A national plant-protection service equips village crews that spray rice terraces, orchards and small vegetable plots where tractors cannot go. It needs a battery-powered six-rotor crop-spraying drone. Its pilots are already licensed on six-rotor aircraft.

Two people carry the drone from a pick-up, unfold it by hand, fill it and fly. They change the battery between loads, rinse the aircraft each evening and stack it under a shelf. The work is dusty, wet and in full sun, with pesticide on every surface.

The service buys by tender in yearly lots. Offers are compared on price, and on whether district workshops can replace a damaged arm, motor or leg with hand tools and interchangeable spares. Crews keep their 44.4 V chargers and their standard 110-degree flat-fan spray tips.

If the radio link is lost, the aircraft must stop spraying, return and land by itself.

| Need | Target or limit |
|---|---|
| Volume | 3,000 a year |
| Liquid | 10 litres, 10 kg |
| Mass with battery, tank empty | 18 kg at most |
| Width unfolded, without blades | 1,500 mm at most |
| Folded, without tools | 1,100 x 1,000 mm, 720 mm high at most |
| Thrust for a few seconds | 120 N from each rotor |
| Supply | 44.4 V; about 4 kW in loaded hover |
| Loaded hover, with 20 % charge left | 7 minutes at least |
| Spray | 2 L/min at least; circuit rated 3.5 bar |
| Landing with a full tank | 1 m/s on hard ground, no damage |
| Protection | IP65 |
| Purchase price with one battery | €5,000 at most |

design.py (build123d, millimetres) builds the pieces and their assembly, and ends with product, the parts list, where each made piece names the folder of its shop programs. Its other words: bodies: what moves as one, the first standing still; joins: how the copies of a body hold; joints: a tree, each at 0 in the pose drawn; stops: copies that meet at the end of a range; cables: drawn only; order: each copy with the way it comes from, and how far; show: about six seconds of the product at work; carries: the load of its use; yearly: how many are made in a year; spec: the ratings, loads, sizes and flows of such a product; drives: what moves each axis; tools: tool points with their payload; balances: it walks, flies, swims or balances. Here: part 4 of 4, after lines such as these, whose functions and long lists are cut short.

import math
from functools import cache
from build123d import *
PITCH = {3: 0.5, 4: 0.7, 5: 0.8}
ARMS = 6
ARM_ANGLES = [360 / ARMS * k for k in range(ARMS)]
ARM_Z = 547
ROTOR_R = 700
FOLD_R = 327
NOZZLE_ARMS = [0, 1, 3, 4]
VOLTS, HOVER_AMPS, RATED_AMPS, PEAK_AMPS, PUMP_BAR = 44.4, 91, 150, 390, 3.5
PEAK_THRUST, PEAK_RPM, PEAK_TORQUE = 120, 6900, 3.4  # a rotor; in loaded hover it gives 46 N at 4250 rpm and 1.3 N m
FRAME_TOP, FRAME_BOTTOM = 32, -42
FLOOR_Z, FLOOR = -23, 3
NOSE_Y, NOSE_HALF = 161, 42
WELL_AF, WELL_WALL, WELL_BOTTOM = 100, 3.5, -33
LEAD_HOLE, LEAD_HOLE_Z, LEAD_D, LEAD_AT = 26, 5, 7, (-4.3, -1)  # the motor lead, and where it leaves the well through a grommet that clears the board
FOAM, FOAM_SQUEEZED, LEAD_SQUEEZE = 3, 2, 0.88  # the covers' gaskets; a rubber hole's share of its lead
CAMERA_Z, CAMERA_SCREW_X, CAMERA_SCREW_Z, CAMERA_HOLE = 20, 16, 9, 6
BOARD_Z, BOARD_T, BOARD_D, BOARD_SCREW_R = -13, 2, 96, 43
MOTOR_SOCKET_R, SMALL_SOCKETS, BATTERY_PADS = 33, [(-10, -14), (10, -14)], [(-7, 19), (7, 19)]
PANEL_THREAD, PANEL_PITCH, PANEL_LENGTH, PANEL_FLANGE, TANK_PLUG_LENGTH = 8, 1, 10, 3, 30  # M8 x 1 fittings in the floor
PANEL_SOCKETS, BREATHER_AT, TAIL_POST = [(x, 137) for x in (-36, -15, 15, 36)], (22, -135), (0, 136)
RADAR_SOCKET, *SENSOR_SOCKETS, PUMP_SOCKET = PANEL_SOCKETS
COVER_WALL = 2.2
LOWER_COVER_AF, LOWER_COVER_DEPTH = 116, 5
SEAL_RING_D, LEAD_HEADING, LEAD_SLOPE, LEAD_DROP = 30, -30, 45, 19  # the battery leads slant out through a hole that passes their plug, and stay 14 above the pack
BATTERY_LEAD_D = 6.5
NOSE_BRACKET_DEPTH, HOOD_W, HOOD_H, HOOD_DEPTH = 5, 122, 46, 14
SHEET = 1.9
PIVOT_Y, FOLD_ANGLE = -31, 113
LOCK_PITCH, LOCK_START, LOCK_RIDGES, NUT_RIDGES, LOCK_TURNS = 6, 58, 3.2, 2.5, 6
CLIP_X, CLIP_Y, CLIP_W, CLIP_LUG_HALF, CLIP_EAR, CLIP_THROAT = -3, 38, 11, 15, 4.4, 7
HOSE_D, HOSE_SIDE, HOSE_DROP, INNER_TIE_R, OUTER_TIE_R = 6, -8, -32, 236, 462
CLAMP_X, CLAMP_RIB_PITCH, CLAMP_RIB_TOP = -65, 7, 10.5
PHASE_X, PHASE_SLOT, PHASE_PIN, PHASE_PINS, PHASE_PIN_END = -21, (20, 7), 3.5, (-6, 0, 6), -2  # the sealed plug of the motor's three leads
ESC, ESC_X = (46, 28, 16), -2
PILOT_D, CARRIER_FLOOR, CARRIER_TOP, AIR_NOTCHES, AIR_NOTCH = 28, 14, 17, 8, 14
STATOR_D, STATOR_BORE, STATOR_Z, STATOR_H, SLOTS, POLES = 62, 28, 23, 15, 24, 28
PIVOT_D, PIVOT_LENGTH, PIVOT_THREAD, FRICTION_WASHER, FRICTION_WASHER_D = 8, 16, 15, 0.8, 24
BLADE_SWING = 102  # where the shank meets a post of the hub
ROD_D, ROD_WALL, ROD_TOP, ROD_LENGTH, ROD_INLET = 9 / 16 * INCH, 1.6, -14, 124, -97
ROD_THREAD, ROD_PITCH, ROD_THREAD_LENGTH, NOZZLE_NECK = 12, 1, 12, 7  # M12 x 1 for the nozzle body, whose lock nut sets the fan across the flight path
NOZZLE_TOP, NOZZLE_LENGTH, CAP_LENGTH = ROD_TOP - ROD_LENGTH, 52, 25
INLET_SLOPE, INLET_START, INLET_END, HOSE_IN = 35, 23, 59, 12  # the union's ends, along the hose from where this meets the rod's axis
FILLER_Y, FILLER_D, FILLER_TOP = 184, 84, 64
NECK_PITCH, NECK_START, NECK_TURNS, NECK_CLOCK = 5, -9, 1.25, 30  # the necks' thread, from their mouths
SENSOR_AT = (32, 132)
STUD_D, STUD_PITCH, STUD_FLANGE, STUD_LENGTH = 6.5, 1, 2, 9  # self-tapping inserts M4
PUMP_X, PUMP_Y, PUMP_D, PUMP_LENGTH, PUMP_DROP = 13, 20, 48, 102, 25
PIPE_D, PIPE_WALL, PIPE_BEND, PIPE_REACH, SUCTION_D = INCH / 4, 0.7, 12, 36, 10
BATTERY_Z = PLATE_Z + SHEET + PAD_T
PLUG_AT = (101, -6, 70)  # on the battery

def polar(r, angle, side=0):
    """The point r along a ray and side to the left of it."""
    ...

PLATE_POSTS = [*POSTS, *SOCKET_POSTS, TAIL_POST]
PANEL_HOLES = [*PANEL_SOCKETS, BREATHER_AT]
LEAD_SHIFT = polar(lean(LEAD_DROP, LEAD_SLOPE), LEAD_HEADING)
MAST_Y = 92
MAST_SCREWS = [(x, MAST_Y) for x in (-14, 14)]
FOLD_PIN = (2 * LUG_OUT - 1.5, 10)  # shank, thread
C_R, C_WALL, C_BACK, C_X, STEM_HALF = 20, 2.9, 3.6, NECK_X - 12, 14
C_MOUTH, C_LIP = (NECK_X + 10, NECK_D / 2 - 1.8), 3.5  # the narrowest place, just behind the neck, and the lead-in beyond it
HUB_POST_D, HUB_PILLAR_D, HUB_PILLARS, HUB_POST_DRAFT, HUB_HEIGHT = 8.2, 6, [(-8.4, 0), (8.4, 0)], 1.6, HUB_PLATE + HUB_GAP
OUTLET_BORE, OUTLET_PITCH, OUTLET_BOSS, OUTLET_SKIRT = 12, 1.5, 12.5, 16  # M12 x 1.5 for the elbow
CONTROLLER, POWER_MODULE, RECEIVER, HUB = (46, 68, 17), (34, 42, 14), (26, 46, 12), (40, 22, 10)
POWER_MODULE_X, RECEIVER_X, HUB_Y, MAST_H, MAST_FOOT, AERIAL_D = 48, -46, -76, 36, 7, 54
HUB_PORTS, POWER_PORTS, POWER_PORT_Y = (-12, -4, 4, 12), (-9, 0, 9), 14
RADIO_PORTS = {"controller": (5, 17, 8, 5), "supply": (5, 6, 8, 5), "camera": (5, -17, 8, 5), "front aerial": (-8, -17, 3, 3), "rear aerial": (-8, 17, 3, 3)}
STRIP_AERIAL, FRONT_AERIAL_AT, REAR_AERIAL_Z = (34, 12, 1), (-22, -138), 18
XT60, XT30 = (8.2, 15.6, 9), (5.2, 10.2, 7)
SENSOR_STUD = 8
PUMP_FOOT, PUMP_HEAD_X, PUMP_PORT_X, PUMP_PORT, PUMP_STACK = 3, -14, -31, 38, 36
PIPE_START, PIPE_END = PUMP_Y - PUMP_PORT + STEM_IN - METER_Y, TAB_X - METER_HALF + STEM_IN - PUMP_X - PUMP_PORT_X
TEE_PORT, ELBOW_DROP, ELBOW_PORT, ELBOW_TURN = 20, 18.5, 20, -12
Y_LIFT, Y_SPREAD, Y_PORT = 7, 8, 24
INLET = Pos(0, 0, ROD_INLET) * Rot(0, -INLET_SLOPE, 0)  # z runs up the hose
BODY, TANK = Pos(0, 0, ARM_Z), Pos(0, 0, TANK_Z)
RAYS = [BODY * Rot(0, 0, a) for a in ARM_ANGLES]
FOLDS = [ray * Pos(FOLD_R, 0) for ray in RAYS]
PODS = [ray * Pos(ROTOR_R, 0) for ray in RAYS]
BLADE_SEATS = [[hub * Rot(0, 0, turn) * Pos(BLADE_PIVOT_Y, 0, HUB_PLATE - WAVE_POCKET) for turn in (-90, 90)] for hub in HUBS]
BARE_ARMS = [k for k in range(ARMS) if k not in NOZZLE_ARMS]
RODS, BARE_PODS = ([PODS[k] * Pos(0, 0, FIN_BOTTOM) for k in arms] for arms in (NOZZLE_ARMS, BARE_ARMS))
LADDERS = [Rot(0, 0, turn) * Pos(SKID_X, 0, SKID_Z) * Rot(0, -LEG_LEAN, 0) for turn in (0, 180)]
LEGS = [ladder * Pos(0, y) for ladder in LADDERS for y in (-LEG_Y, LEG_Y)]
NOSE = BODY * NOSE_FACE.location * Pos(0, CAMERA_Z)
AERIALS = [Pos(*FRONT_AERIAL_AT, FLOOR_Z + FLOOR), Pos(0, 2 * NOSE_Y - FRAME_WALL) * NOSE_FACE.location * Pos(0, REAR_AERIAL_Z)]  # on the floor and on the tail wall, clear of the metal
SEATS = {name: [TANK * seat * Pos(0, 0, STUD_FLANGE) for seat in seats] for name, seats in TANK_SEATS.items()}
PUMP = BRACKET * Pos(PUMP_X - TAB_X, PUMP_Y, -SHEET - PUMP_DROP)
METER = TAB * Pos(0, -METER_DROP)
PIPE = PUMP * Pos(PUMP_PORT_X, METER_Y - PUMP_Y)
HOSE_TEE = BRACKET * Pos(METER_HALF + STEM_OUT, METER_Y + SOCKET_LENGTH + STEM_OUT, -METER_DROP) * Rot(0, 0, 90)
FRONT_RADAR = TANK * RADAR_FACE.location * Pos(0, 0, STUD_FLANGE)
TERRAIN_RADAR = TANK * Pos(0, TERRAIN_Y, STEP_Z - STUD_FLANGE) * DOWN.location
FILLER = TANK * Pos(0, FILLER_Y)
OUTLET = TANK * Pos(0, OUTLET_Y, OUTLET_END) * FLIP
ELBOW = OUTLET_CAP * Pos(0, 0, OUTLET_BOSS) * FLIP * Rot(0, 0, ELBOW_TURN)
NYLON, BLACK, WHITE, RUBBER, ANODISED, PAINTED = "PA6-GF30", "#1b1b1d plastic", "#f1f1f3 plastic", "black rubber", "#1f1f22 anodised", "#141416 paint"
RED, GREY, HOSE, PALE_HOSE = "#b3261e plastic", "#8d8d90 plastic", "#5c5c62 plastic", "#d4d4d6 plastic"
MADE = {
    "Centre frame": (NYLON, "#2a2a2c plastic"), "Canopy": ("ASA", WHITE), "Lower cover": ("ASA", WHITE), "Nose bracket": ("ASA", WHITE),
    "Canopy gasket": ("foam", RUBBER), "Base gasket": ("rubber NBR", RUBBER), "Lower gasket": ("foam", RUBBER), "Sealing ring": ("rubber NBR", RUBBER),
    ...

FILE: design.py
STANDARD = {
    "INSERT M3x5": ["Canopy insert", "Cover insert", "Avionics insert"], "INSERT M4x6": ["Leg insert"], "TAPPING 2.9x9.5": ["Board screw"],
    "ISO4762 M3x8": ["Canopy screw"], "ISO4762 M3x10": ["Flowmeter screw"], "ISO4762 M3x14": ["Clamp screw"], "ISO4762 M3x20": ["Mount screw"], "ISO4762 M3x30": ["Camera screw"],
    "ISO4762 M4x10": ["Leg screw", "Radar screw"], "ISO4762 M4x12": ["Pod screw", "Tank screw", "Pump screw"], "ISO4762 M4x20": ["Y screw"], "ISO4762 M4x55": ["Arm bolt", "Knuckle bolt"],
    "ISO7380 M3x6": ["Avionics screw", "Blanking screw"], "ISO7380 M3x8": ["Cover screw", "Mast screw"], "ISO7380 M3x30": ["Leg bolt", "Tee bolt"],
    "ISO7380 M4x8": ["Motor screw", "Shaft screw"], "ISO7380 M4x10": ["Plate screw"], "ISO7380 M4x30": ["Hub screw"], "ISO7380 M4x45": ["Clip bolt"], "ISO7380 M5x16": ["Blade screw"],
    "ISO10511 M3": ["Camera nut", "Leg nut", "Tee nut", "Flowmeter nut"], "ISO10511 M4": ["Arm nut", "Knuckle nut", "Clip nut"], "ISO7040 M5": ["Fold nut"], "ISO4035 M8x1": ["Panel nut"], "ISO4035 M12x1": ["Nozzle nut"],
    "NYLON M3": ["Canopy washer", "Camera washer"], "NYLON M4": ["Arm washer"], "ORING 34x3": ["Brake ring"], "ISO2338 3x20": ["Rod pin"], "BEARING 6900": ["Bearing outer ring", "Bearing inner ring"],  # bought as 6900-2RS, with a rubber seal on each side
}
STAINLESS = {"material": "stainless steel A2", "finish": "stainless steel"}
MOTOR_NAME = "frameless brushless outrunner motor 62 x 15, 24 slots, 28 magnets, 180 rpm/V, 48 V 80 A, with varnished windings"
PUMP_NAME, CAMERA_NAME = "diaphragm pump with brushless motor 48 V 60 W, 5 L/min, 3.5 bar, IP67", "camera module 12 V with two 3 W LED lamps"
NOZZLE_NAME = "nozzle with anti-drip valve, bayonet cap and flat-fan tip 110-015, on a bulkhead stem M12 x 1 with a push-in port 6 mm"
BATTERY_NAME = "lithium battery pack in a hard case, 12S 44.4 V 16 Ah 25 C, with protection board and thermistor"
UNITS = {  # what it is, material, finish, grams
    "Outer tube": ("carbon fibre tube 30 x 27 x 330, cut and drilled", "carbon fibre", "#3a3a3d plastic", 68),
    "Stator": (MOTOR_NAME, "copper", "copper", 190),
    "Magnet ring": (MOTOR_NAME, "steel", PAINTED, 95),
    "Speed controller": ("potted field-oriented motor driver 12S 80 A, with three 3.5 mm phase sockets", "aluminium", PAINTED, 45),
    "Phase plug": ("sealed three-pole feed-through plug 80 A with 3.5 mm pins", "nylon", BLACK, 5), "Pod grommet": ("rubber grommet for a hole of 12 mm and a lead of 7 mm", "rubber NBR", RUBBER, 0.8),
    "Lead grommet": ("split rubber grommet for a hole of 26 mm and a lead of 7 mm", "rubber NBR", RUBBER, 4), "Camera grommet": ("rubber grommet for a hole of 6 mm", "rubber NBR", RUBBER, 0.2),
    "Inner tie": ("cable tie 4.8 x 200", "nylon", BLACK, 1.2), "Outer tie": ("cable tie 4.8 x 200", "nylon", BLACK, 1),
    "Friction washer": ("nylon washer 8.4 x 24 x 0.8", "nylon", WHITE, 0.36), "Wave spring": ("crest-to-crest wave spring 9 x 12, 4.3 long when free, 60 N at 2 mm", "stainless steel", "stainless steel", 0.4),
    "Pod shim": ("shim ring 4 x 7 x 1.2", "stainless steel", "stainless steel", 0.25), "Blade sleeve": ("flat-head sleeve nut M5, shank 8 x 20", "stainless steel", "stainless steel", 7.3),
    "Blade bush": ("wrapped bronze bush 8 x 10 x 12", "phosphor bronze", "brass", 2.9),
    "Shaft washer": ("washer ISO 7093 M4, stainless", "stainless steel", "stainless steel", 0.8),
    "Motor socket": ("XT60 board socket 60 A, 120 A for 10 s", "nylon", "#e2b80e plastic", 3.5), "Motor plug": ("XT60 plug 60 A, 120 A for 10 s, with a side-entry boot", "nylon", "#e2b80e plastic", 5),
    "Accessory socket": ("XT30 board socket 15 A", "nylon", "#e2b80e plastic", 1), "Accessory plug": ("XT30 plug 15 A", "nylon", "#e2b80e plastic", 1.5),
    "Flight controller": ("agricultural flight controller 5 V 5 W, with barometer, and gyros and accelerometers on built-in dampers", "aluminium", "grey paint", 87),
    "Power module": ("power module 12S to 5 V 3 A and 12 V 3 A, with fuse and voltage sensing", "aluminium", "dark grey paint", 45),
    "Receiver": ("radio air unit 2.4 GHz, 12 V 4 W: control receiver, telemetry and video transmitter", "aluminium", "dark grey paint", 35), "Aerial": ("self-adhesive strip aerial 2.4 GHz", "PET", BLACK, 1),
    "Panel socket": ("sealed panel socket M8 x 1, 4 poles, 60 V 4 A, IP67", "brass", "nickel", 5), "Tank plug": ("moulded snap-in cable plug M8, 4 poles, 60 V 4 A, IP67", "nylon", BLACK, 4),
    "Radar socket": ("sealed panel socket M8 x 1, 5 poles, B-coded, 30 V 3 A, IP67", "brass", "nickel", 5), "Radar plug": ("moulded snap-in cable plug M8, 5 poles, B-coded, 30 V 3 A, IP67", "nylon", BLACK, 4),
    "Pump socket": ("sealed panel socket M8 x 1, 3 poles, 60 V 4 A, IP67", "brass", "nickel", 5), "Pump plug": ("moulded snap-in cable plug M8, 3 poles, 60 V 4 A, IP67", "nylon", BLACK, 4),
    "Breather": ("membrane breather vent M8 x 1 with a sealing ring, IP67", "nylon", BLACK, 1.5), "Bus hub": ("CAN bus hub module 12 V 1 W, 4 ports", "ABS", BLACK, 14),
    "Satellite unit": ("satellite receiver and compass 12 V 1 W on a short mast", "ABS", WHITE, 55),
    "Camera": (CAMERA_NAME, "aluminium", "#4c4c4f paint", 95), "Lamp": (CAMERA_NAME, "PC", "#f4f2dc plastic", 1),
    "Obstacle radar": ("obstacle radar 24 GHz, 12 V 2 W, IP67", "ABS", "#2d2d2f plastic", 110), "Terrain radar": ("terrain radar 24 GHz, 12 V 2 W, IP67", "ABS", "#38383a plastic", 95),
    "Pump": (PUMP_NAME, "nylon", BLACK, 310), "Pump rotor": (PUMP_NAME, "steel", "steel", 80),
    "Flowmeter": ("turbine flowmeter 0.2 to 6 L/min, 5 V, push-in 1/4 inch to 8 mm", "acetal", BLACK, 25),
    "Hose tee": ("push-in stem run tee 8 mm", "acetal", BLACK, 8), "Stem elbow": ("push-in stem elbow 8 mm", "acetal", BLACK, 5), "Hose Y": ("push-in Y 8 mm to 2 x 6 mm", "acetal", "#4a4560 plastic", 12),
    "Outlet elbow": ("push-in elbow 10 mm, M12 x 1.5 with a sealing ring", "acetal", BLACK, 18), "Rod inlet": ("push-in straight union 6 mm", "acetal", "#3f3d55 plastic", 5),
    "Nozzle hose": ("polyethylene hose 6 x 4, 76 long", "LDPE", HOSE, 1.1),
    "Nozzle body": (NOZZLE_NAME, "acetal", BLACK, 28), "Nozzle cap": (NOZZLE_NAME, "acetal", "#d9c80a plastic", 7),
    "Filler strainer": ("basket strainer 77 mm, 30 mesh", "PP", BLACK, 18), "Outlet filter": ("basket filter 29 mm, 50 mesh", "PP", BLACK, 4),
    "Level sensor": ("capacitive low-liquid sensor 5 V with an M4 stud", "PP", BLACK, 12),
    "Tank insert": ("flanged self-tapping insert for soft plastics, M4 inside, 6.5 x 9 outside", "brass", "brass", 2.9),
    "Battery": (BATTERY_NAME, "ABS", "#527585 plastic", 4260), "Battery end": (BATTERY_NAME, "ABS", "#8e8e90 plastic", 85), "Battery outlet": (BATTERY_NAME, "ABS", "#39393b plastic", 70),
    "Battery plug": ("two-pole anti-spark battery plug 200 A, 400 A for 10 s", "nylon", "#c9bb12 plastic", 30), "Battery strap": ("hook-and-loop strap 25 mm", "fabric", "#3c3c3e plastic", 18),
}


def thread(male, d, pitch, start, end):
    return {"male": male, "d": d, "pitch": pitch, "from": list(start), "to": list(end)}


def tapped(d, places, z0, z1):
    return [thread(False, d, PITCH[d], (*p, z0), (*p, z1)) for p in places]


THREADS = {
    "Fold pin": [thread(True, 5, PITCH[5], (0, 0, -FOLD_PIN[0]), (0, 0, -sum(FOLD_PIN)))],
    "Drop rod": [thread(False, ROD_THREAD, ROD_PITCH, (0, 0, -ROD_LENGTH), (0, 0, ROD_THREAD_LENGTH + 2 * ROD_PITCH - ROD_LENGTH))],
    "Nozzle body": [thread(True, ROD_THREAD, ROD_PITCH, (0, 0, -NOZZLE_NECK), (0, 0, ROD_THREAD_LENGTH))],
    "Blade sleeve": tapped(5, [(0, 0)], HUB_HEIGHT, HUB_HEIGHT - PIVOT_THREAD),
    "Outlet cap": [thread(False, OUTLET_BORE, OUTLET_PITCH, (0, 0, OUTLET_BOSS), (0, 0, 0))],
    "Outlet elbow": [thread(True, OUTLET_BORE, OUTLET_PITCH, (0, 0, 0), (0, 0, OUTLET_BOSS - 0.5))],
    **{name: [thread(True, PANEL_THREAD, PANEL_PITCH, (0, 0, 0), (0, 0, PANEL_LENGTH))] for name in ("Panel socket", "Radar socket", "Pump socket", "Breather")},
    "Level sensor": [thread(True, 4, PITCH[4], (0, 0, 0), (0, 0, SENSOR_STUD))],
    "Tank insert": tapped(4, [(0, 0)], STUD_FLANGE, -STUD_LENGTH) + [thread(True, STUD_D, -STUD_PITCH, (0, 0, 0), (0, 0, -STUD_LENGTH))],
    "Satellite unit": tapped(3, [(x, 0) for x, y in MAST_SCREWS], 0, MAST_FOOT),
}


def pieces():
    listed = {name: {"folder": name.lower().replace(" ", "_"), "material": material, "finish": finish} for name, (material, finish) in MADE.items()}
    listed |= {name: {"bought": size} | (STAINLESS if size.startswith("ISO") else {}) for size, names in STANDARD.items() for name in names}
    listed |= {name: {"bought": what, "material": material, "finish": finish, "grams": grams} for name, (what, material, finish, grams) in UNITS.items()}
    for name, threads in THREADS.items():
        listed[name]["threads"] = threads
    for name in ("Inner tie", "Outer tie", "Nozzle hose"):
        listed[name]["flexible"] = True
    return listed


def of(name, k=0, each=1):
    """The copies of a piece that belong to the k-th arm, leg or ladder."""
    return [f"{name}-{k * each + j + 1}" for j in range(each)]


def one(name, k=0):
    return of(name, k)[0]


def at(place, *point):
    return [round(v, 3) for v in (place * Pos(*point)).position]


def way(place, *direction):
    return [round(v, 5) for v in (place * Pos(*direction)).position - place.position]


def blades(k):
    return of("Blade CW" if k % 2 else "Blade CCW", k // 2, 2)


def rod_copies(k):
    if k in BARE_ARMS:
        return of("Blanking screw", BARE_ARMS.index(k), 2)
    j = NOZZLE_ARMS.index(k)
    return [one(name, j) for name in ("Rod mount", "Drop rod", "Rod pin", "Rod inlet", "Nozzle hose", "Nozzle nut", "Nozzle body", "Nozzle cap", "Outer tie")] + of("Mount screw", j, 2)


def bodies():
    listed = {"frame": ["Centre frame-1"], "pump rotor": ["Pump rotor-1"], "filler cap": ["Filler cap-1", "Filler seal-1"]}
    for k in range(ARMS):
        arm = {"Outer knuckle": 1, "Pivot bush": 2, "Outer tube": 1, "Motor base": 1, "Base cover": 1, "Base gasket": 1, "Pod shim": 2, "Phase plug": 1, "Pod grommet": 1, "Brake ring": 1, "Clamp screw": 4, "Pod screw": 2, "Speed controller": 1, "Stator carrier": 1, "Motor screw": 3, "Stator": 1, "Bearing outer ring": 2}
        rotor = {"Bell cap": 1, "Magnet ring": 1, "Motor shaft": 1, "Bearing inner ring": 2, "Shaft washer": 1, "Shaft screw": 1, "Hub yoke": 1, "Hub plate": 1, "Hub screw": 2, "Bearing spacer": 1, "Blade sleeve": 2, "Blade screw": 2, "Friction washer": 4, "Wave spring": 2}
        listed[f"arm {k + 1}"] = [c for name, each in arm.items() for c in of(name, k, each)] + rod_copies(k)
        listed[f"sleeve {k + 1}"] = of("Lock sleeve", k)
        listed[f"rotor {k + 1}"] = [c for name, each in rotor.items() for c in of(name, k, each)]
        for side, blade, bush in zip("ab", blades(k), of("Blade bush", k, 2)):
            listed[f"blade {k + 1}{side}"] = [blade, bush]
    return listed


def joins():
    listed = [[c, "Centre frame-1", "press"] for name, count in (("Canopy insert", 6), ("Cover insert", 6), ("Avionics insert", len(PLATE_POSTS)), ("Leg insert", 12)) for c in of(name, 0, count)]  # melted in
    listed += [[c, "Centre frame-1", "press"] for c in of("Lead grommet", 0, ARMS) + of("Camera grommet")]
    listed += [[c, "Centre frame-1", "glue"] for c in ("Canopy gasket-1", "Lower gasket-1", *of("Aerial", 0, 2))] + [["Sealing ring-1", "Lower cover-1", "press"]]
    listed += [[one(name), "Avionics plate-1", "glue"] for name in ("Flight controller", "Power module", "Receiver", "Bus hub")]  # adhesive pads
    listed += [[c, "Battery plate-1", "glue"] for c in of("Battery pad", 0, 2)]
    listed += [[c, "Battery-1", "glue"] for c in of("Battery end", 0, 2)] + [["Battery outlet-1", "Battery end-1", "glue"]]  # bonded by the pack's maker
    listed += [["Filler seal-1", "Filler cap-1", "press"], ["Outlet seal-1", "Outlet cap-1", "press"], ["Strainer seal-1", "Filler strainer-1", "press"], ["Strainer seal-1", "Tank-1", "rests"], ["Outlet filter-1", "Outlet seal-1", "press"]]
    plugged = [("Delivery pipe-1", "Pump-1"), ("Delivery pipe-1", "Flowmeter-1"), ("Stem elbow-1", "Flowmeter-1"), ("Hose tee-1", "Stem elbow-1"), ("Battery plug-1", "Battery-1")]
    plugged += [(one("Tank plug", k), one("Panel socket", k)) for k in range(len(SENSOR_SOCKETS))] + [("Radar plug-1", "Radar socket-1"), ("Pump plug-1", "Pump socket-1")]
    listed += [[a, b, "press"] for a, b in plugged]  # held by collets and contact springs
    listed += [[c, other, "tie"] for c in of("Battery strap", 0, 2) for other in ("Battery-1", "Battery plate-1")]
    for kind, count in (("Motor", ARMS), ("Accessory", 2)):
        listed += [j for k in range(count) for j in ([one(f"{kind} socket", k), "Power board-1", "solder"], [one(f"{kind} plug", k), one(f"{kind} socket", k), "press"])]
    for k in range(ARMS):
        pairs = [("Root collar", "Inner arm", "press"), ("Outer knuckle", "Outer tube", "overmould"), ("Motor base", "Outer tube", "clamp"), ("Base cover", "Outer tube", "clamp"),
                 ("Speed controller", "Base cover", "glue"), ("Base gasket", "Base cover", "glue"), ("Phase plug", "Stator carrier", "glue"), ("Stator", "Stator carrier", "glue"), ("Magnet ring", "Bell cap", "glue"), ("Motor shaft", "Bell cap", "press")]
        listed += [[one(a, k), one(b, k), how] for a, b, how in pairs] + [[c, one("Outer knuckle", k), "press"] for c in of("Pivot bush", k, 2)]
        listed += [[bush, blade, "press"] for bush, blade in zip(of("Blade bush", k, 2), blades(k))]
        listed += [[c, one("Stator carrier", k), "press"] for c in of("Bearing outer ring", k, 2)]  # with retaining compound against the heat
        for sleeve, screw in zip(of("Blade sleeve", k, 2), of("Blade screw", k, 2)):
            listed += [[sleeve, one("Hub yoke", k), "press"], [screw, sleeve, "glue"]]  # medium threadlocker
        locked = (("Shaft screw", 1, "Motor shaft"), ("Hub screw", 2, "Bell cap"), ("Motor screw", 3, "Stator carrier"), ("Clamp screw", 4, "Motor base"), ("Pod screw", 2, "Motor base"))
        listed += [[c, one(nut, k), "glue"] for screw, each, nut in locked for c in of(screw, k, each)]  # medium threadlocker, as on every other screw without a locknut
    for j, k in enumerate(NOZZLE_ARMS):
        pairs = [("Drop rod", "Rod mount", "glue"), ("Rod pin", "Rod mount", "press"), ("Nozzle hose", "Nozzle body", "press"), ("Nozzle hose", "Rod inlet", "press")]
        listed += [[one(a, j), one(b, j), how] for a, b, how in pairs] + [[one("Inner tie", j), one("Inner arm", k), "tie"], [one("Outer tie", j), one("Outer tube", k), "tie"]]
    for k in range(len(LEGS)):
        listed += [[one("Skid pad", k), one("Skid", k // 2), "press"]] + [[c, one("Rung", k), "glue"] for c in of("Rung tee", k, 2)]
    return listed


LOCK_OPEN, CAP_OPEN, HALF_FOLD = 360 * LOCK_TURNS, 360 * 4, 60
UP, BELOW = [0, 0, 1], [0, 0, -1]


def joints():
    listed = [{"name": "pump", "type": "hinge", "on": "frame", "moves": "pump rotor", "at": at(PUMP, 0, 0, 0), "axis": [1, 0, 0]},
              {"name": "filler cap", "type": "screw", "on": "frame", "moves": "filler cap", "at": at(FILLER, 0, 0, FILLER_TOP), "axis": UP, "pitch": NECK_PITCH, "range": [0, CAP_OPEN], "comes_out": True}]
    for k in range(ARMS):
        n, before = k + 1, (k - 1) % ARMS + 1  # an arm folds toward the one before it, which makes room first
        listed += [{"name": f"fold {n}", "type": "hinge", "on": "frame", "moves": f"arm {n}", "at": at(FOLDS[k], 0, PIVOT_Y, 0), "axis": BELOW, "range": [0, FOLD_ANGLE],
                    "after": {f"lock {n}": LOCK_OPEN, f"lock {before}": LOCK_OPEN, f"fold {before}": HALF_FOLD}, "holds_by": [one("Lock sleeve", k), one("Inner knuckle", k)]},
                   {"name": f"lock {n}", "type": "screw", "on": f"arm {n}", "moves": f"sleeve {n}", "at": at(FOLDS[k], LOCK_START, 0, 0), "axis": way(FOLDS[k], 1, 0, 0), "pitch": LOCK_PITCH, "range": [0, LOCK_OPEN], "comes_out": True,
                    "holds_by": [one("Brake ring", k), one("Lock sleeve", k)]},
                   {"name": f"rotor {n}", "type": "hinge", "on": f"arm {n}", "moves": f"rotor {n}", "at": at(PODS[k], 0, 0, STATOR_Z), "axis": BELOW if k % 2 else UP}]
        for j, side in enumerate("ab"):
            listed.append({"name": f"blade {n}{side}", "type": "hinge", "on": f"rotor {n}", "moves": f"blade {n}{side}", "at": at(BLADE_SEATS[k][j], 0, 0, PIVOT_LENGTH / 2), "axis": UP,
                           "range": [-BLADE_SWING, BLADE_SWING], "holds_by": [one("Friction washer", 4 * k + 2 * j), blades(k)[j]]})
    return listed


def stops():
    listed = []
    for k in range(ARMS):
        listed += [{"joint": f"fold {k + 1}", "at": 0, "between": [one("Outer knuckle", k), one("Inner knuckle", k)]},
                   {"joint": f"fold {k + 1}", "at": FOLD_ANGLE, "between": [one("Motor base", k), one("Stowage clip", (k - 1) % ARMS)]},
                   {"joint": f"lock {k + 1}", "at": 0, "between": [one("Lock sleeve", k), one("Inner knuckle", k)]}]
    return listed


def jaws():
    """The two horns of each stowage clip spring apart as the neighbour's motor base snaps in."""
    limbs, followers = [], []
    root, z = polar(C_R + C_WALL / 2, 100)  # a horn bends as if hinged a third of the way out from the stem
    for k, fold in enumerate(FOLDS):
        clip, place = one("Stowage clip", k), fold * Pos(CLIP_X, CLIP_Y)
        for side, name, neck in ((1, f"upper jaw {k + 1}", "Motor base"), (-1, f"lower jaw {k + 1}", "Base cover")):
            low, high = sorted((side * CLAMP_RIB_TOP, side * (C_R + C_WALL + 1)))
            limbs.append({"name": name, "of": clip, "box": [[C_X + root, -CLIP_W, low], [C_MOUTH[0] + C_LIP + 1, CLIP_W, high]], "at": at(place, C_X + root, 0, side * z), "axis": way(place, 0, -side, 0), "range": [0, 4.4]})
            followers.append({"joint": name, "between": [name, one(neck, (k + 1) % ARMS)], "toward": -1})
    return {"limbs": limbs, "followers": followers}


def put(copies, direction=None, travel=40):
    return {"put": [copies] if isinstance(copies, str) else copies} | ({"from": list(direction), "travel": travel} if direction else {})


def screw_on(copies, direction, travel, pitch, centre):
    return put(copies, direction, travel) | {"lead": pitch, "at": centre}


def group(name, *steps):
    return {"group": name, "steps": list(steps)}


def arm_steps(k):
    """The bell is balanced in two planes to G2.5, with epoxy putty inside its rim, before it goes into its bearings."""
    out, inward, side = way(RAYS[k], 1, 0, 0), way(RAYS[k], -1, 0, 0), way(RAYS[k], 0, 1, 0)
    c = lambda name, each=1: of(name, k, each)
    rings = list(zip(c("Bearing outer ring", 2), c("Bearing inner ring", 2)))
    return [group(f"bell {k + 1}", put(c("Bell cap")), put(c("Motor shaft"), UP, 50), put(c("Magnet ring"), BELOW, 50)),
            group(f"motor {k + 1}", put(c("Stator carrier")), put(list(rings[0]), BELOW, 20), put(c("Bearing spacer"), UP, 30), put(list(rings[1]), UP, 20), put(c("Phase plug"), UP, 45), put(c("Stator"), UP, 30), put(f"@bell {k + 1}", UP, 40),
                  put(c("Shaft washer"), BELOW, 15), put(c("Shaft screw"), BELOW, 20), put(c("Motor base"), BELOW, 30), put(c("Motor screw", 3), BELOW, 25)),
            group(f"base cover {k + 1}", put(c("Base cover")), put(c("Speed controller") + c("Base gasket"), UP, 25), put(c("Pod shim", 2) + c("Pod grommet"), UP, 15)),
            group(f"outer arm {k + 1}", put(c("Outer tube")), put(c("Outer knuckle"), inward, 90), put(c("Pivot bush", 2)[:1], BELOW, 20), put(c("Pivot bush", 2)[1:], UP, 20),
                  put(c("Brake ring"), out, 300), screw_on(c("Lock sleeve"), out, 340, LOCK_PITCH, at(FOLDS[k], 0, 0, 0)),
                  put(f"@motor {k + 1}", UP, 40), put(f"@base cover {k + 1}", BELOW, 40), put(c("Clamp screw", 4) + c("Pod screw", 2), BELOW, 30)),
            group(f"whole arm {k + 1}", put(c("Inner arm")), put(c("Inner knuckle"), out, 80), put(c("Knuckle bolt", 2), UP, 60), put(c("Knuckle nut", 2), BELOW, 15), put(c("Root collar"), inward, 125),
                  put(f"@outer arm {k + 1}", out, 60), put(c("Fold pin"), UP, 65), put(c("Fold nut"), BELOW, 15), put(c("Stowage clip"), side, 30), put(c("Clip bolt"), UP, 55), put(c("Clip nut"), BELOW, 15)),
            put(f"@whole arm {k + 1}", out, 125), put(c("Arm washer", 2), UP, 15), put(c("Arm bolt", 2), UP, 70), put(c("Arm nut", 2), BELOW, 25),
            put(c("Motor plug"), UP, 50), {"put": c("Lead grommet"), "path": [[7 * v for v in inward], [0, 0, 55]]}]


def propeller_steps(k):
    """Blades are paired by their moment, and the finished propeller is balanced on a mandrel to G6.3 by shaving the heavier tip."""
    washers, bushed = of("Friction washer", k, 4), [f"bushed blade {k + 1}{side}" for side in "ab"]
    return [*[group(name, put(blade), put(bush, UP, 15)) for name, blade, bush in zip(bushed, blades(k), of("Blade bush", k, 2))],
            group(f"propeller {k + 1}", put(of("Hub yoke", k)), put(of("Blade sleeve", k, 2), BELOW, 25), put(of("Wave spring", k, 2), UP, 20), put(washers[::2], UP, 20),
                  *[put(f"@{name}", UP, 25) for name in bushed], put(washers[1::2], UP, 15), put(of("Hub plate", k), UP, 15), put(of("Blade screw", k, 2), UP, 30)),
            put(f"@propeller {k + 1}", UP, 25), put(of("Hub screw", k, 2), UP, 35)]


def rod_steps(j):
    c = lambda name: of(name, j)
    return [group(f"nozzle {j + 1}", put(c("Nozzle body") + c("Nozzle cap")), put(c("Nozzle nut"), UP, 25)),
            group(f"drop rod {j + 1}", put(c("Drop rod")), put(f"@nozzle {j + 1}", BELOW, 25), {"put": c("Nozzle hose"), "in_place": "threaded"}, put(c("Rod inlet"), way(RODS[j] * INLET, 0, 0, 1), 20)),
            put(c("Rod mount"), BELOW, 20), put(of("Mount screw", j, 2), BELOW, 70), put(f"@drop rod {j + 1}", BELOW, 60), put(c("Rod pin"), way(RODS[j], 1, 0, 0), 25),
            {"put": c("Inner tie") + c("Outer tie"), "in_place": "tied"}]


def ladder_steps(k):
    up, down, fore, aft = way(LADDERS[k], 0, 0, 1), way(LADDERS[k], 0, 0, -1), way(LADDERS[k], 0, -1, 0), way(LADDERS[k], 0, 1, 0)
    steps = [group(f"rung {r + 1}", put(of("Rung", r)), put(one("Rung tee", 2 * r), fore, 30), put(one("Rung tee", 2 * r + 1), aft, 30)) for r in (2 * k, 2 * k + 1)]
    ladder = [put(of("Skid", k)), put(one("Skid tee", 2 * k), fore, 210), put(one("Skid tee", 2 * k + 1), aft, 210), put(one("Skid pad", 2 * k), fore, 55), put(one("Skid pad", 2 * k + 1), aft, 55),
              put(of("Leg", k, 2), up, 40), put(f"@rung {2 * k + 1}", up, 420), put(of("Tank clamp", k, 2), up, 210), put(f"@rung {2 * k + 2}", up, 180), put(of("Leg socket", k, 2), up, 60),
              put(of("Leg bolt", k, 6), fore, 40), put(of("Leg nut", k, 6), aft, 15), put(of("Tee bolt", k, 6), way(LADDERS[k], 1, 0, 0), 40), put(of("Tee nut", k, 6), way(LADDERS[k], -1, 0, 0), 15)]
    return steps + [group(f"ladder {k + 1}", *ladder), put(f"@ladder {k + 1}", BELOW, 40), put(of("Leg screw", k, 6), BELOW, 20)]


def tank_steps():
    seats = [seat for group_seats in SEATS.values() for seat in group_seats]
    front, flanks = way(FRONT_RADAR, 0, 0, 1), [way(seat, 0, 0, 1) for seat in SEATS["flank"]]
    inserts = {}
    for k, seat in enumerate(seats):
        inserts.setdefault(tuple(way(seat, 0, 0, 1)), []).append(one("Tank insert", k))
    return [group("meter", put("Flowmeter-1"), put("Delivery pipe-1", [-1, 0, 0], 15)),
            group("tee", put("Stem elbow-1"), put("Hose tee-1", [0, 1, 0], 20)),
            group("outlet", put("Outlet cap-1"), put("Outlet seal-1", UP, 20), put("Outlet filter-1", UP, 20), put("Outlet elbow-1", BELOW, 15)),
            group("cap", put("Filler cap-1"), put("Filler seal-1", BELOW, 25)), group("strainer", put("Filler strainer-1"), put("Strainer seal-1", BELOW, 65)),
            group("tank", put("Tank-1"), *[put(copies, direction, 45) for direction, copies in inserts.items()],
                  put("Pump bracket-1", BELOW), put(["Pump-1", "Pump rotor-1"], BELOW, 60), put(of("Pump screw", 0, 4), BELOW, 60),
                  put("@meter", [0, -1, 0]), put(of("Flowmeter screw", 0, 2), [0, -1, 0]), put(of("Flowmeter nut", 0, 2), [0, 1, 0], 8), put("@tee", [1, 0, 0], 30),
                  screw_on("@outlet", BELOW, 45, NECK_PITCH, at(OUTLET, 0, 0, 0)), put("Level sensor-1", BELOW, 60),
                  put("Obstacle radar-1", front), put(of("Radar screw", 0, 2), front, 30), put("Terrain radar-1", BELOW), put(of("Radar screw", 1, 2), BELOW, 30),
                  *[put(one(name, k), flanks[k], 30) for k in range(2) for name in ("Hose Y", "Y screw")],
                  put("Battery plate-1", UP), put(of("Plate screw", 0, 4), UP, 25), put(of("Battery pad", 0, 2), UP, 25), put("@strainer", UP, 65), screw_on("@cap", UP, 25, NECK_PITCH, at(FILLER, 0, 0, 0))),
            put("@tank", BELOW, 420), *[{"put": of("Tank screw", k, 4), "path": [[0, 0, 50], [side * 170, 0, 0]]} for k, side in enumerate((1, -1))]]


def order():
    forward = way(NOSE, 0, 0, 1)
    steps = [put("Centre frame-1"), put(of("Canopy insert", 0, 6) + of("Avionics insert", 0, len(PLATE_POSTS)), UP, 15), put(of("Cover insert", 0, 6) + of("Leg insert", 0, 12), BELOW, 30),
             put([*of("Panel socket", 0, len(SENSOR_SOCKETS)), "Radar socket-1", "Pump socket-1", "Breather-1"], BELOW, 35), put(of("Panel nut", 0, len(PANEL_HOLES)), UP, 60), put("Aerial-1", UP, 60), {"put": ["Aerial-2"], "path": [[0, -3, 0], [0, 0, 30]]},
             group("board", put("Power board-1"), put(of("Motor socket", 0, ARMS) + of("Accessory socket", 0, 2), UP, 15)), put("@board", UP, 60), put(of("Board screw", 0, 4), UP, 60),
             put("Camera grommet-1", forward, 10), put("Nose bracket-1", forward, 20), put(["Camera-1", *of("Lamp", 0, 2)], forward, 20), put(of("Camera screw", 0, 2), forward, 40),
             put(of("Camera washer", 0, 2), [0, 1, 0], 12), put(of("Camera nut", 0, 2), [0, 1, 0], 12)]
    steps += [step for k in range(ARMS) for step in arm_steps(k)]
    steps += [put(of("Accessory plug", 0, 2), UP, 50), group("lower cover", put("Lower cover-1"), put("Sealing ring-1", UP, 15)),
              put("Lower gasket-1", BELOW, 20), put("@lower cover", BELOW, 20), put(of("Cover screw", 0, 6), BELOW, 20)]
    steps += [step for k in range(len(LADDERS)) for step in ladder_steps(k)] + tank_steps() + [step for j in range(len(RODS)) for step in rod_steps(j)] + [put(of("Blanking screw", 0, 2 * len(BARE_ARMS)), BELOW, 15)]
    steps += [group("avionics", put("Avionics plate-1"), put("Satellite unit-1", UP, 20), put(of("Mast screw", 0, 2), BELOW, 15), put([one(name) for name in ("Flight controller", "Power module", "Receiver", "Bus hub")], UP, 25)),
              put("@avionics", UP, 20), put(of("Avionics screw", 0, len(PLATE_POSTS)), UP, 30), put("Canopy gasket-1", UP, 80), put("Canopy-1", UP, 80), put(of("Canopy washer", 0, 6), UP, 40), put(of("Canopy screw", 0, 6), UP, 40)]
    steps += [step for k in range(ARMS) for step in propeller_steps(k)]
    return steps + [put([*of("Tank plug", 0, len(SENSOR_SOCKETS)), "Radar plug-1", "Pump plug-1"], BELOW, 25), {"put": ["Battery-1", *of("Battery end", 0, 2), "Battery outlet-1"], "path": [[0, 0, 8], [0, -320, 0]]}, {"put": of("Battery strap", 0, 2), "in_place": "threaded"}, put("Battery plug-1", UP, 14)]


WORLD, BEND_FACTOR = Pos(), 3.4


def cable(d, finish, *runs):
    """Each run is (body, place, corners): straight lengths, with every corner bent to 3.4 diameters."""
    through = []
    for body, place, points in runs:
        points = [(place * Pos(*p)).position for p in points]
        ways = [(b - a).normalized() for a, b in zip(points, points[1:])]
        stations = [(points[0], ways[0])]
        for corner, before, after in zip(points[1:], ways, ways[1:]):
            angle, r = math.radians(before.get_angle(after)), BEND_FACTOR * d
            start, inward = corner - before * r * math.tan(angle / 2), (after - before * before.dot(after)).normalized()
            steps = math.ceil(angle / math.radians(31))
            for a in (angle * k / steps for k in range(steps + 1)):
                stations.append((start + (before * math.sin(a) + inward * (1 - math.cos(a))) * r, before * math.cos(a) + inward * math.sin(a)))
        stations.append((points[-1], ways[-1]))
        through += [[body, [round(v, 2) for v in p], [round(v, 4) for v in along]] for p, along in stations]
    return {"d": d, "finish": finish, "through": through}


def fixed(d, finish, points, place=WORLD):
    return cable(d, finish, ("frame", place, points))


def snake(x0, x1, waves, height):
    """Corners of the slack that a motor lead keeps inside an arm."""
    return [(x0 + (x1 - x0) * (k + 0.5) / waves, 0, height * (-1) ** k) for k in range(waves)]


PLUG_TOP, SMALL_PLUG_TOP = (BOARD_Z + BOARD_T + 2 * plug[2] + 3 for plug in (XT60, XT30))
PLATE_TOP = FRAME_TOP + SHEET
RING_Z = WELL_BOTTOM - FOAM_SQUEEZED - LOWER_COVER_DEPTH
BESIDE_BOLTS = -7


def port(x, y, unit):
    """The floor of a socket in a unit on the avionics plate."""
    return (x, y, PLATE_TOP + unit[2] - 3)


def over(start, end, z):
    """Up from one place, across at z, and down to another."""
    return [start, (*start[:2], z), (*end[:2], z), end]


def drive_cables(k):
    """The sleeved motor lead, its signal branch, and the three phases."""
    arm, x, side = f"arm {k + 1}", (15, 9, -9, -15, -9, 9)[k], 1 if k in (1, 2) else -1
    inner = [*[(r, LEAD_AT[0], LEAD_HOLE_Z + LEAD_AT[1]) for r in (MOTOR_SOCKET_R + XT60[0] / 2, 59)], (72, BESIDE_BOLTS, 2), (130, BESIDE_BOLTS, 0), *snake(134, 258, 3, 22), (262, BESIDE_BOLTS, 0), (FOLD_R - 28, BESIDE_BOLTS, 0)]
    outer = [(FOLD_R + 62, -3, 0), (FOLD_R + 70, -3, 0), *snake(FOLD_R + 72, ROTOR_R - 50, 7, 13), (ROTOR_R - 48, 0, 0), (ROTOR_R + ESC_X - ESC[0] / 2, 0, 0)]
    plug = polar(MOTOR_SOCKET_R, ARM_ANGLES[k])
    signal = [(*plug, PLUG_TOP), (*plug, PLUG_TOP + 7), (x, side * 43, PLUG_TOP + 13), *over((x, side * 43, 0), port(x, side * 27, CONTROLLER), 59)[1:]]
    phases = [[(PHASE_X, y, z) for z in (CARRIER_FLOOR + 1.2, STATOR_Z - 3)] for y in PHASE_PINS]
    return [cable(LEAD_D, "black fabric", ("frame", RAYS[k], inner), (arm, RAYS[k], outer)), fixed(2, GREY, signal, BODY), *[cable(2.4, "copper", (arm, PODS[k], points)) for points in phases]]


def radio_port(name):
    x, y, *_ = RADIO_PORTS[name]
    return port(RECEIVER_X + x, y, RECEIVER)

def avionics_cables():
    (pump_x, plug_y), (module_x, _) = SMALL_SOCKETS
    hub, power = [port(x, HUB_Y, HUB) for x in HUB_PORTS], [port(POWER_MODULE_X + x, POWER_PORT_Y, POWER_MODULE) for x in POWER_PORTS]
    feed = [(module_x, plug_y, SMALL_PLUG_TOP), (module_x, plug_y, 27), (19.5, -44, 27), *over((19.5, -44, 0), port(POWER_MODULE_X, -POWER_PORT_Y, POWER_MODULE), 64)[1:]]
    command = [(pump_x, plug_y - 2, SMALL_PLUG_TOP), (pump_x, plug_y - 2, 14), (-3, -43, 18), *over((-3, -43, 0), port(-3, -27, CONTROLLER), 59)[1:]]
    satellite = [(0, MAST_Y - 8, PLATE_TOP + 1.6), (0, 77, PLATE_TOP + 1.6), (27, 56, PLATE_TOP + 1.6), (27, -64, PLATE_TOP + 1.6), *over((27, -64, 0), hub[2], 51)[1:]]
    camera = [(0, -NOSE_Y - NOSE_BRACKET_DEPTH, CAMERA_Z), (0, 14.5 - NOSE_Y, CAMERA_Z), (0, 14.5 - NOSE_Y, 44), (-34, -80, 52), (*radio_port("camera")[:2], 57), radio_port("camera")]
    supply = over(power[2], hub[3], 56)
    supply.insert(2, (power[2][0], -64, 56))
    links = [over(power[0], port(15, 27, CONTROLLER), 59), over(power[1], radio_port("supply"), 63), supply, over(radio_port("controller"), port(-15, 27, CONTROLLER), 59), over(hub[1], port(3, -27, CONTROLLER), 63)]
    front, rear = (at(place, -12, 0, STRIP_AERIAL[2]) for place in AERIALS)
    aerials = [over(front, radio_port("front aerial"), 50), [rear, (rear[0], 147, rear[2]), (rear[0], 147, 44), (-46, 140, 44), *over(rear, radio_port("rear aerial"), 50)[2:]]]
    return [fixed(3, RED, feed, BODY), fixed(3, RUBBER, camera, BODY), *[fixed(2, GREY, points, BODY) for points in (command, satellite, *links)], *[fixed(1.4, RUBBER, points, BODY) for points in aerials]]


def socket_leads():
    """Inside the frame, from the floor's four sockets to the bus hub, the flight controller (twice) and the pump's plug on the board."""
    radars, meter, level, pump = ((*p, FLOOR_Z + PANEL_LENGTH) for p in PANEL_SOCKETS)
    hub, plug = port(HUB_PORTS[0], HUB_Y, HUB), (SMALL_SOCKETS[0][0], SMALL_SOCKETS[0][1] + 2)
    runs = [[radars, (*radars[:2], 38), (-28, 50, 38), (-28, -56, 38), *over((-28, -56, 0), hub, 60)[1:]],
            *[[start, (*start[:2], 4), (side * 24, start[1], 26), (side * 24, start[1], 52), (side * 3, 58, 64), *over(start, port(side * 3, 27, CONTROLLER), 64)[2:]] for start, side in ((meter, -1), (level, 1))],
            [pump, (*pump[:2], 46), (17, 46, 46), (17, 46, 25), (*plug, 25), (*plug, SMALL_PLUG_TOP)]]
    return [fixed(3, RUBBER, points, BODY) for points in runs]


def battery_leads():
    """They run close under the frame, above the way that the pack takes when it is changed."""
    x, y, z = PLUG_AT
    high, low = (ARM_Z + RING_Z + (COVER_WALL + way * LEAD_DROP) / 2 for way in (1, -1))
    leads = []
    for (u, v), pole, finish in zip(BATTERY_PADS, (y - 6, y + 6), (RED, RUBBER)):
        bend = u + (pole - v) * LEAD_SHIFT[0] / LEAD_SHIFT[1]
        leads.append(fixed(BATTERY_LEAD_D, finish, [(u, v, ARM_Z + BOARD_Z), (u, v, high), (u + LEAD_SHIFT[0], v + LEAD_SHIFT[1], low), (bend, pole, low), (x, pole, low), (x, pole, BATTERY_Z + z + 30)]))
    return leads


def tank_leads():
    """Four leads hang from their plugs behind the battery. The radars' and the flowmeter's go forward on the left, the latter to a drip loop; the level sensor's and the pump's go round the tail and under the sump."""
    radars, meter, level, pump = (at(BODY, *p, FLOOR_Z - TANK_PLUG_LENGTH) for p in PANEL_SOCKETS)
    gland, (_, front, under) = at(FRONT_RADAR, 0, 43, 7), at(TERRAIN_RADAR, 0, 28.5, 7)
    runs = [[radars, (*radars[:2], 478), (-87, 130, 470), (-87, -20, 410), (-123, -104, 402), (-170, -112, 329), (-146, -116, 298), (-70, -141, 265), (-30, -138, 252), (24, -140, under), (24, front, under)],
            [(16, front, under - 3), (16, -136, under - 3), (-30, -139, 248), (-58, -148, 262), (-52, -167, 280), (-44, -162, 370), (*gland[:2], 370), gland],
            [level, (*level[:2], 470), (98, 192, 366), (110, 194, 320), (46, 204, 204), (SENSOR_AT[0], 170, 200), (SENSOR_AT[0], SENSOR_AT[1] + 7, 200)],
            [pump, (*pump[:2], 470), (101, 188, 366), (113, 190, 320), (52, 203, 206), (52, 66, 206), (52, PUMP_Y + 18, 200)]]
    signal = [meter, (*meter[:2], 472), (-87, 132, 465), (-87, -19, 406), (-122, -100, 399), (-168, -106, 328), (-146, -96, 304), (-60, -11, 210), (-60, -11, 146), (-45, -20, 146), (-36, -22, 160), (14, -22, 158), at(METER, -3, -3, 0)]
    return [fixed(3, RUBBER, points) for points in runs] + [fixed(2.5, RUBBER, signal)]


def hoses():
    """Outlet to pump, tee to the two Ys, and one hose from each Y's branch to its drop rod."""
    right, left = SEATS["flank"]
    x, y, z = at(HOSE_TEE, 0, 0, 0)
    suction = [at(ELBOW, 0, -ELBOW_PORT, -ELBOW_DROP), at(ELBOW, 0, -ELBOW_PORT - 13, -ELBOW_DROP), at(PUMP, PUMP_PORT_X, PUMP_PORT + 13, 0), at(PUMP, PUMP_PORT_X, PUMP_PORT, 0)]
    to_right = [at(HOSE_TEE, TEE_PORT, 0, 0), (x, 54, z), at(right, 0, -43, Y_LIFT), at(right, 0, -Y_PORT - 6, Y_LIFT)]
    to_left = [at(HOSE_TEE, 0, TEE_PORT, 0), (36, y, z), (12, 22, z - 7), at(left, 0, -114, Y_LIFT), at(left, 0, -Y_PORT - 6, Y_LIFT)]
    listed = [fixed(SUCTION_D, GREY, suction), fixed(8, PALE_HOSE, to_right), fixed(8, GREY, to_left)]
    climbs = {0: [(136, 28, 362), (126, 8, 494)], 1: [(136, 40, 362), (104, 44, 440), (88, 100, 478)], 3: [(-136, 40, 362), (-126, 8, 494)], 4: [(-136, 28, 362), (-98, -20, 430), (-88, -100, 478)]}
    for k, rod in zip(NOZZLE_ARMS, RODS):
        seat, branch = SEATS["flank"][k // 3], Y_SPREAD * (-1 if k in (0, 3) else 1)
        mouth = [at(rod * INLET, 0, 0, reach) for reach in (INLET_END + 18, INLET_END)]
        body = [at(seat, branch, Y_PORT, Y_LIFT), at(seat, branch, 50, Y_LIFT), at(seat, branch * 0.7 + (-8, 8)[k // 3], 106, Y_LIFT), *climbs[k], at(RAYS[k], 156, 0, HOSE_DROP - 18), at(RAYS[k], 190, HOSE_SIDE, HOSE_DROP), at(RAYS[k], INNER_TIE_R + 4, HOSE_SIDE, HOSE_DROP)]
        arm = [at(RAYS[k], OUTER_TIE_R - 4, HOSE_SIDE, HOSE_DROP), at(RAYS[k], OUTER_TIE_R + 20, HOSE_SIDE, HOSE_DROP), at(RAYS[k], 646, 0, HOSE_DROP + 2), *mouth]
        listed.append(cable(HOSE_D, HOSE, ("frame", WORLD, body), (f"arm {k + 1}", WORLD, arm)))
    return listed


# Rails
#   44.4 V, 91 A in loaded hover, 390 A for seconds at full thrust: battery with its protection board, anti-spark plug, two 8 AWG leads, power board
#   44.4 V, fused: the board's XT30 sockets, 4 A for the pump and 5 A for the power module
#   5 V 3 A: the power module's first output, through the flight controller to the flowmeter and the level sensor
#   12 V 3 A: its second output to the radio air unit, and its third to the bus hub
# Loads
#   rotors 1 to 6 (15 A from the bus in hover, 65 A at peak thrust): an 80 A speed controller in each motor base, on the stator's phase plug, no encoder or brake;
#     its sleeved lead runs through the arm to an XT60 plug, and a signal branch goes on to the flight controller
#   pump (1.4 A): its own driver, from the first XT30 plug through the fourth floor socket, with a command branch from the flight controller
#   flowmeter and level sensor: pulse and switch inputs of the flight controller, through the second and third floor sockets
#   both radars (chained, through the first floor socket) and the satellite unit: CAN and 12 V from the bus hub
#   camera with its lamps: Ethernet video and 12 V on one lead from the air unit, which sends the video, the battery's state, the flow and the warnings down on two aerials
# Failsafe: on loss of the radio the flight controller stops the pump, hovers for 3 s, then flies home and lands by satellite and terrain radar (with no fix it lands where it is);
#   a low battery or an empty tank does the same. None of these stops a rotor
# Stop: the drives are disarmed once the aircraft has landed, or by the pilot's guarded two-stick command held for 3 s; the battery plug breaks the supply
# Each lead is drawn as one sheath with its cores inside, and the hoses are listed with them
def cables():
    return battery_leads() + [c for k in range(ARMS) for c in drive_cables(k)] + avionics_cables() + socket_leads() + tank_leads() + hoses()


def every(name, value):
    return {f"{name} {k + 1}": value for k in range(ARMS)}


def blades_at(angle):
    return {f"blade {k + 1}{side}": sign * angle for k in range(ARMS) for side, sign in zip("ab", (-1, 1))}


product = {
    "name": "Six-rotor crop-spraying drone, 10 litres",
    "yearly": 3000,
    "pieces": pieces(),
    "bodies": bodies(),
    "joins": joins(),
    "joints": joints(),
    "stops": stops(),
    **jaws(),
    "drives": [{"joint": f"rotor {k + 1}", "by": [one("Stator", k), one("Magnet ring", k)], "rated": 1.8, "peak": PEAK_TORQUE, "speed": 6 * PEAK_RPM} for k in range(ARMS)]
              + [{"joint": "pump", "by": ["Pump-1", "Pump rotor-1"], "rated": 0.15, "peak": 0.3, "speed": 21000}],
    "tools": [{"on": "Tank-1", "at": at(TANK, 0, 0, -20), "payload_kg": 10}],
    "balances": True,  # it flies
    "cables": cables(),
    "order": order(),
    "show": [{"move": every("rotor", 2160) | {"pump": 2160}, "seconds": 2.5, "steady": True},
             {"move": every("lock", LOCK_OPEN) | blades_at(85), "seconds": 0.7},
             {"move": every("fold", FOLD_ANGLE), "seconds": 1.2},
             {"move": every("fold", 0), "seconds": 1.2},
             {"move": every("lock", 0) | blades_at(0), "seconds": 0.7}],
    "carries": [{"on": ["Tank-1"], "newtons": 100}],
    "spec": {"grams": 18000,  # 28 kg at take-off, less 10 kg of liquid
             "volts": VOLTS, "watts": round(VOLTS * HOVER_AMPS, -2), "ip": 65, "size": [1500, None, None],
             "loads": [{"on": "Stator carrier-1", "newtons": PEAK_THRUST, "way": UP, "at": at(PODS[0], 0, 0, STATOR_Z)}],
             "flows": [{"of": "water", "bar": 0.02, "in": at(FILLER, 0, 0, FILLER_TOP - 5), "out": at(ELBOW, 0, 2 - ELBOW_PORT, -ELBOW_DROP), "bore": 3},
                       {"of": "water", "bar": PUMP_BAR, "in": at(PIPE, 0, PIPE_START - 2, 0), "out": at(HOSE_TEE, 0, TEE_PORT - 2, 0), "bore": 4},
                       {"of": "water", "bar": PUMP_BAR, "in": at(RODS[0] * INLET, 0, 0, INLET_END - 2), "out": at(RODS[0], 0, 0, NOZZLE_TOP - NOZZLE_LENGTH), "bore": 3}]},
}
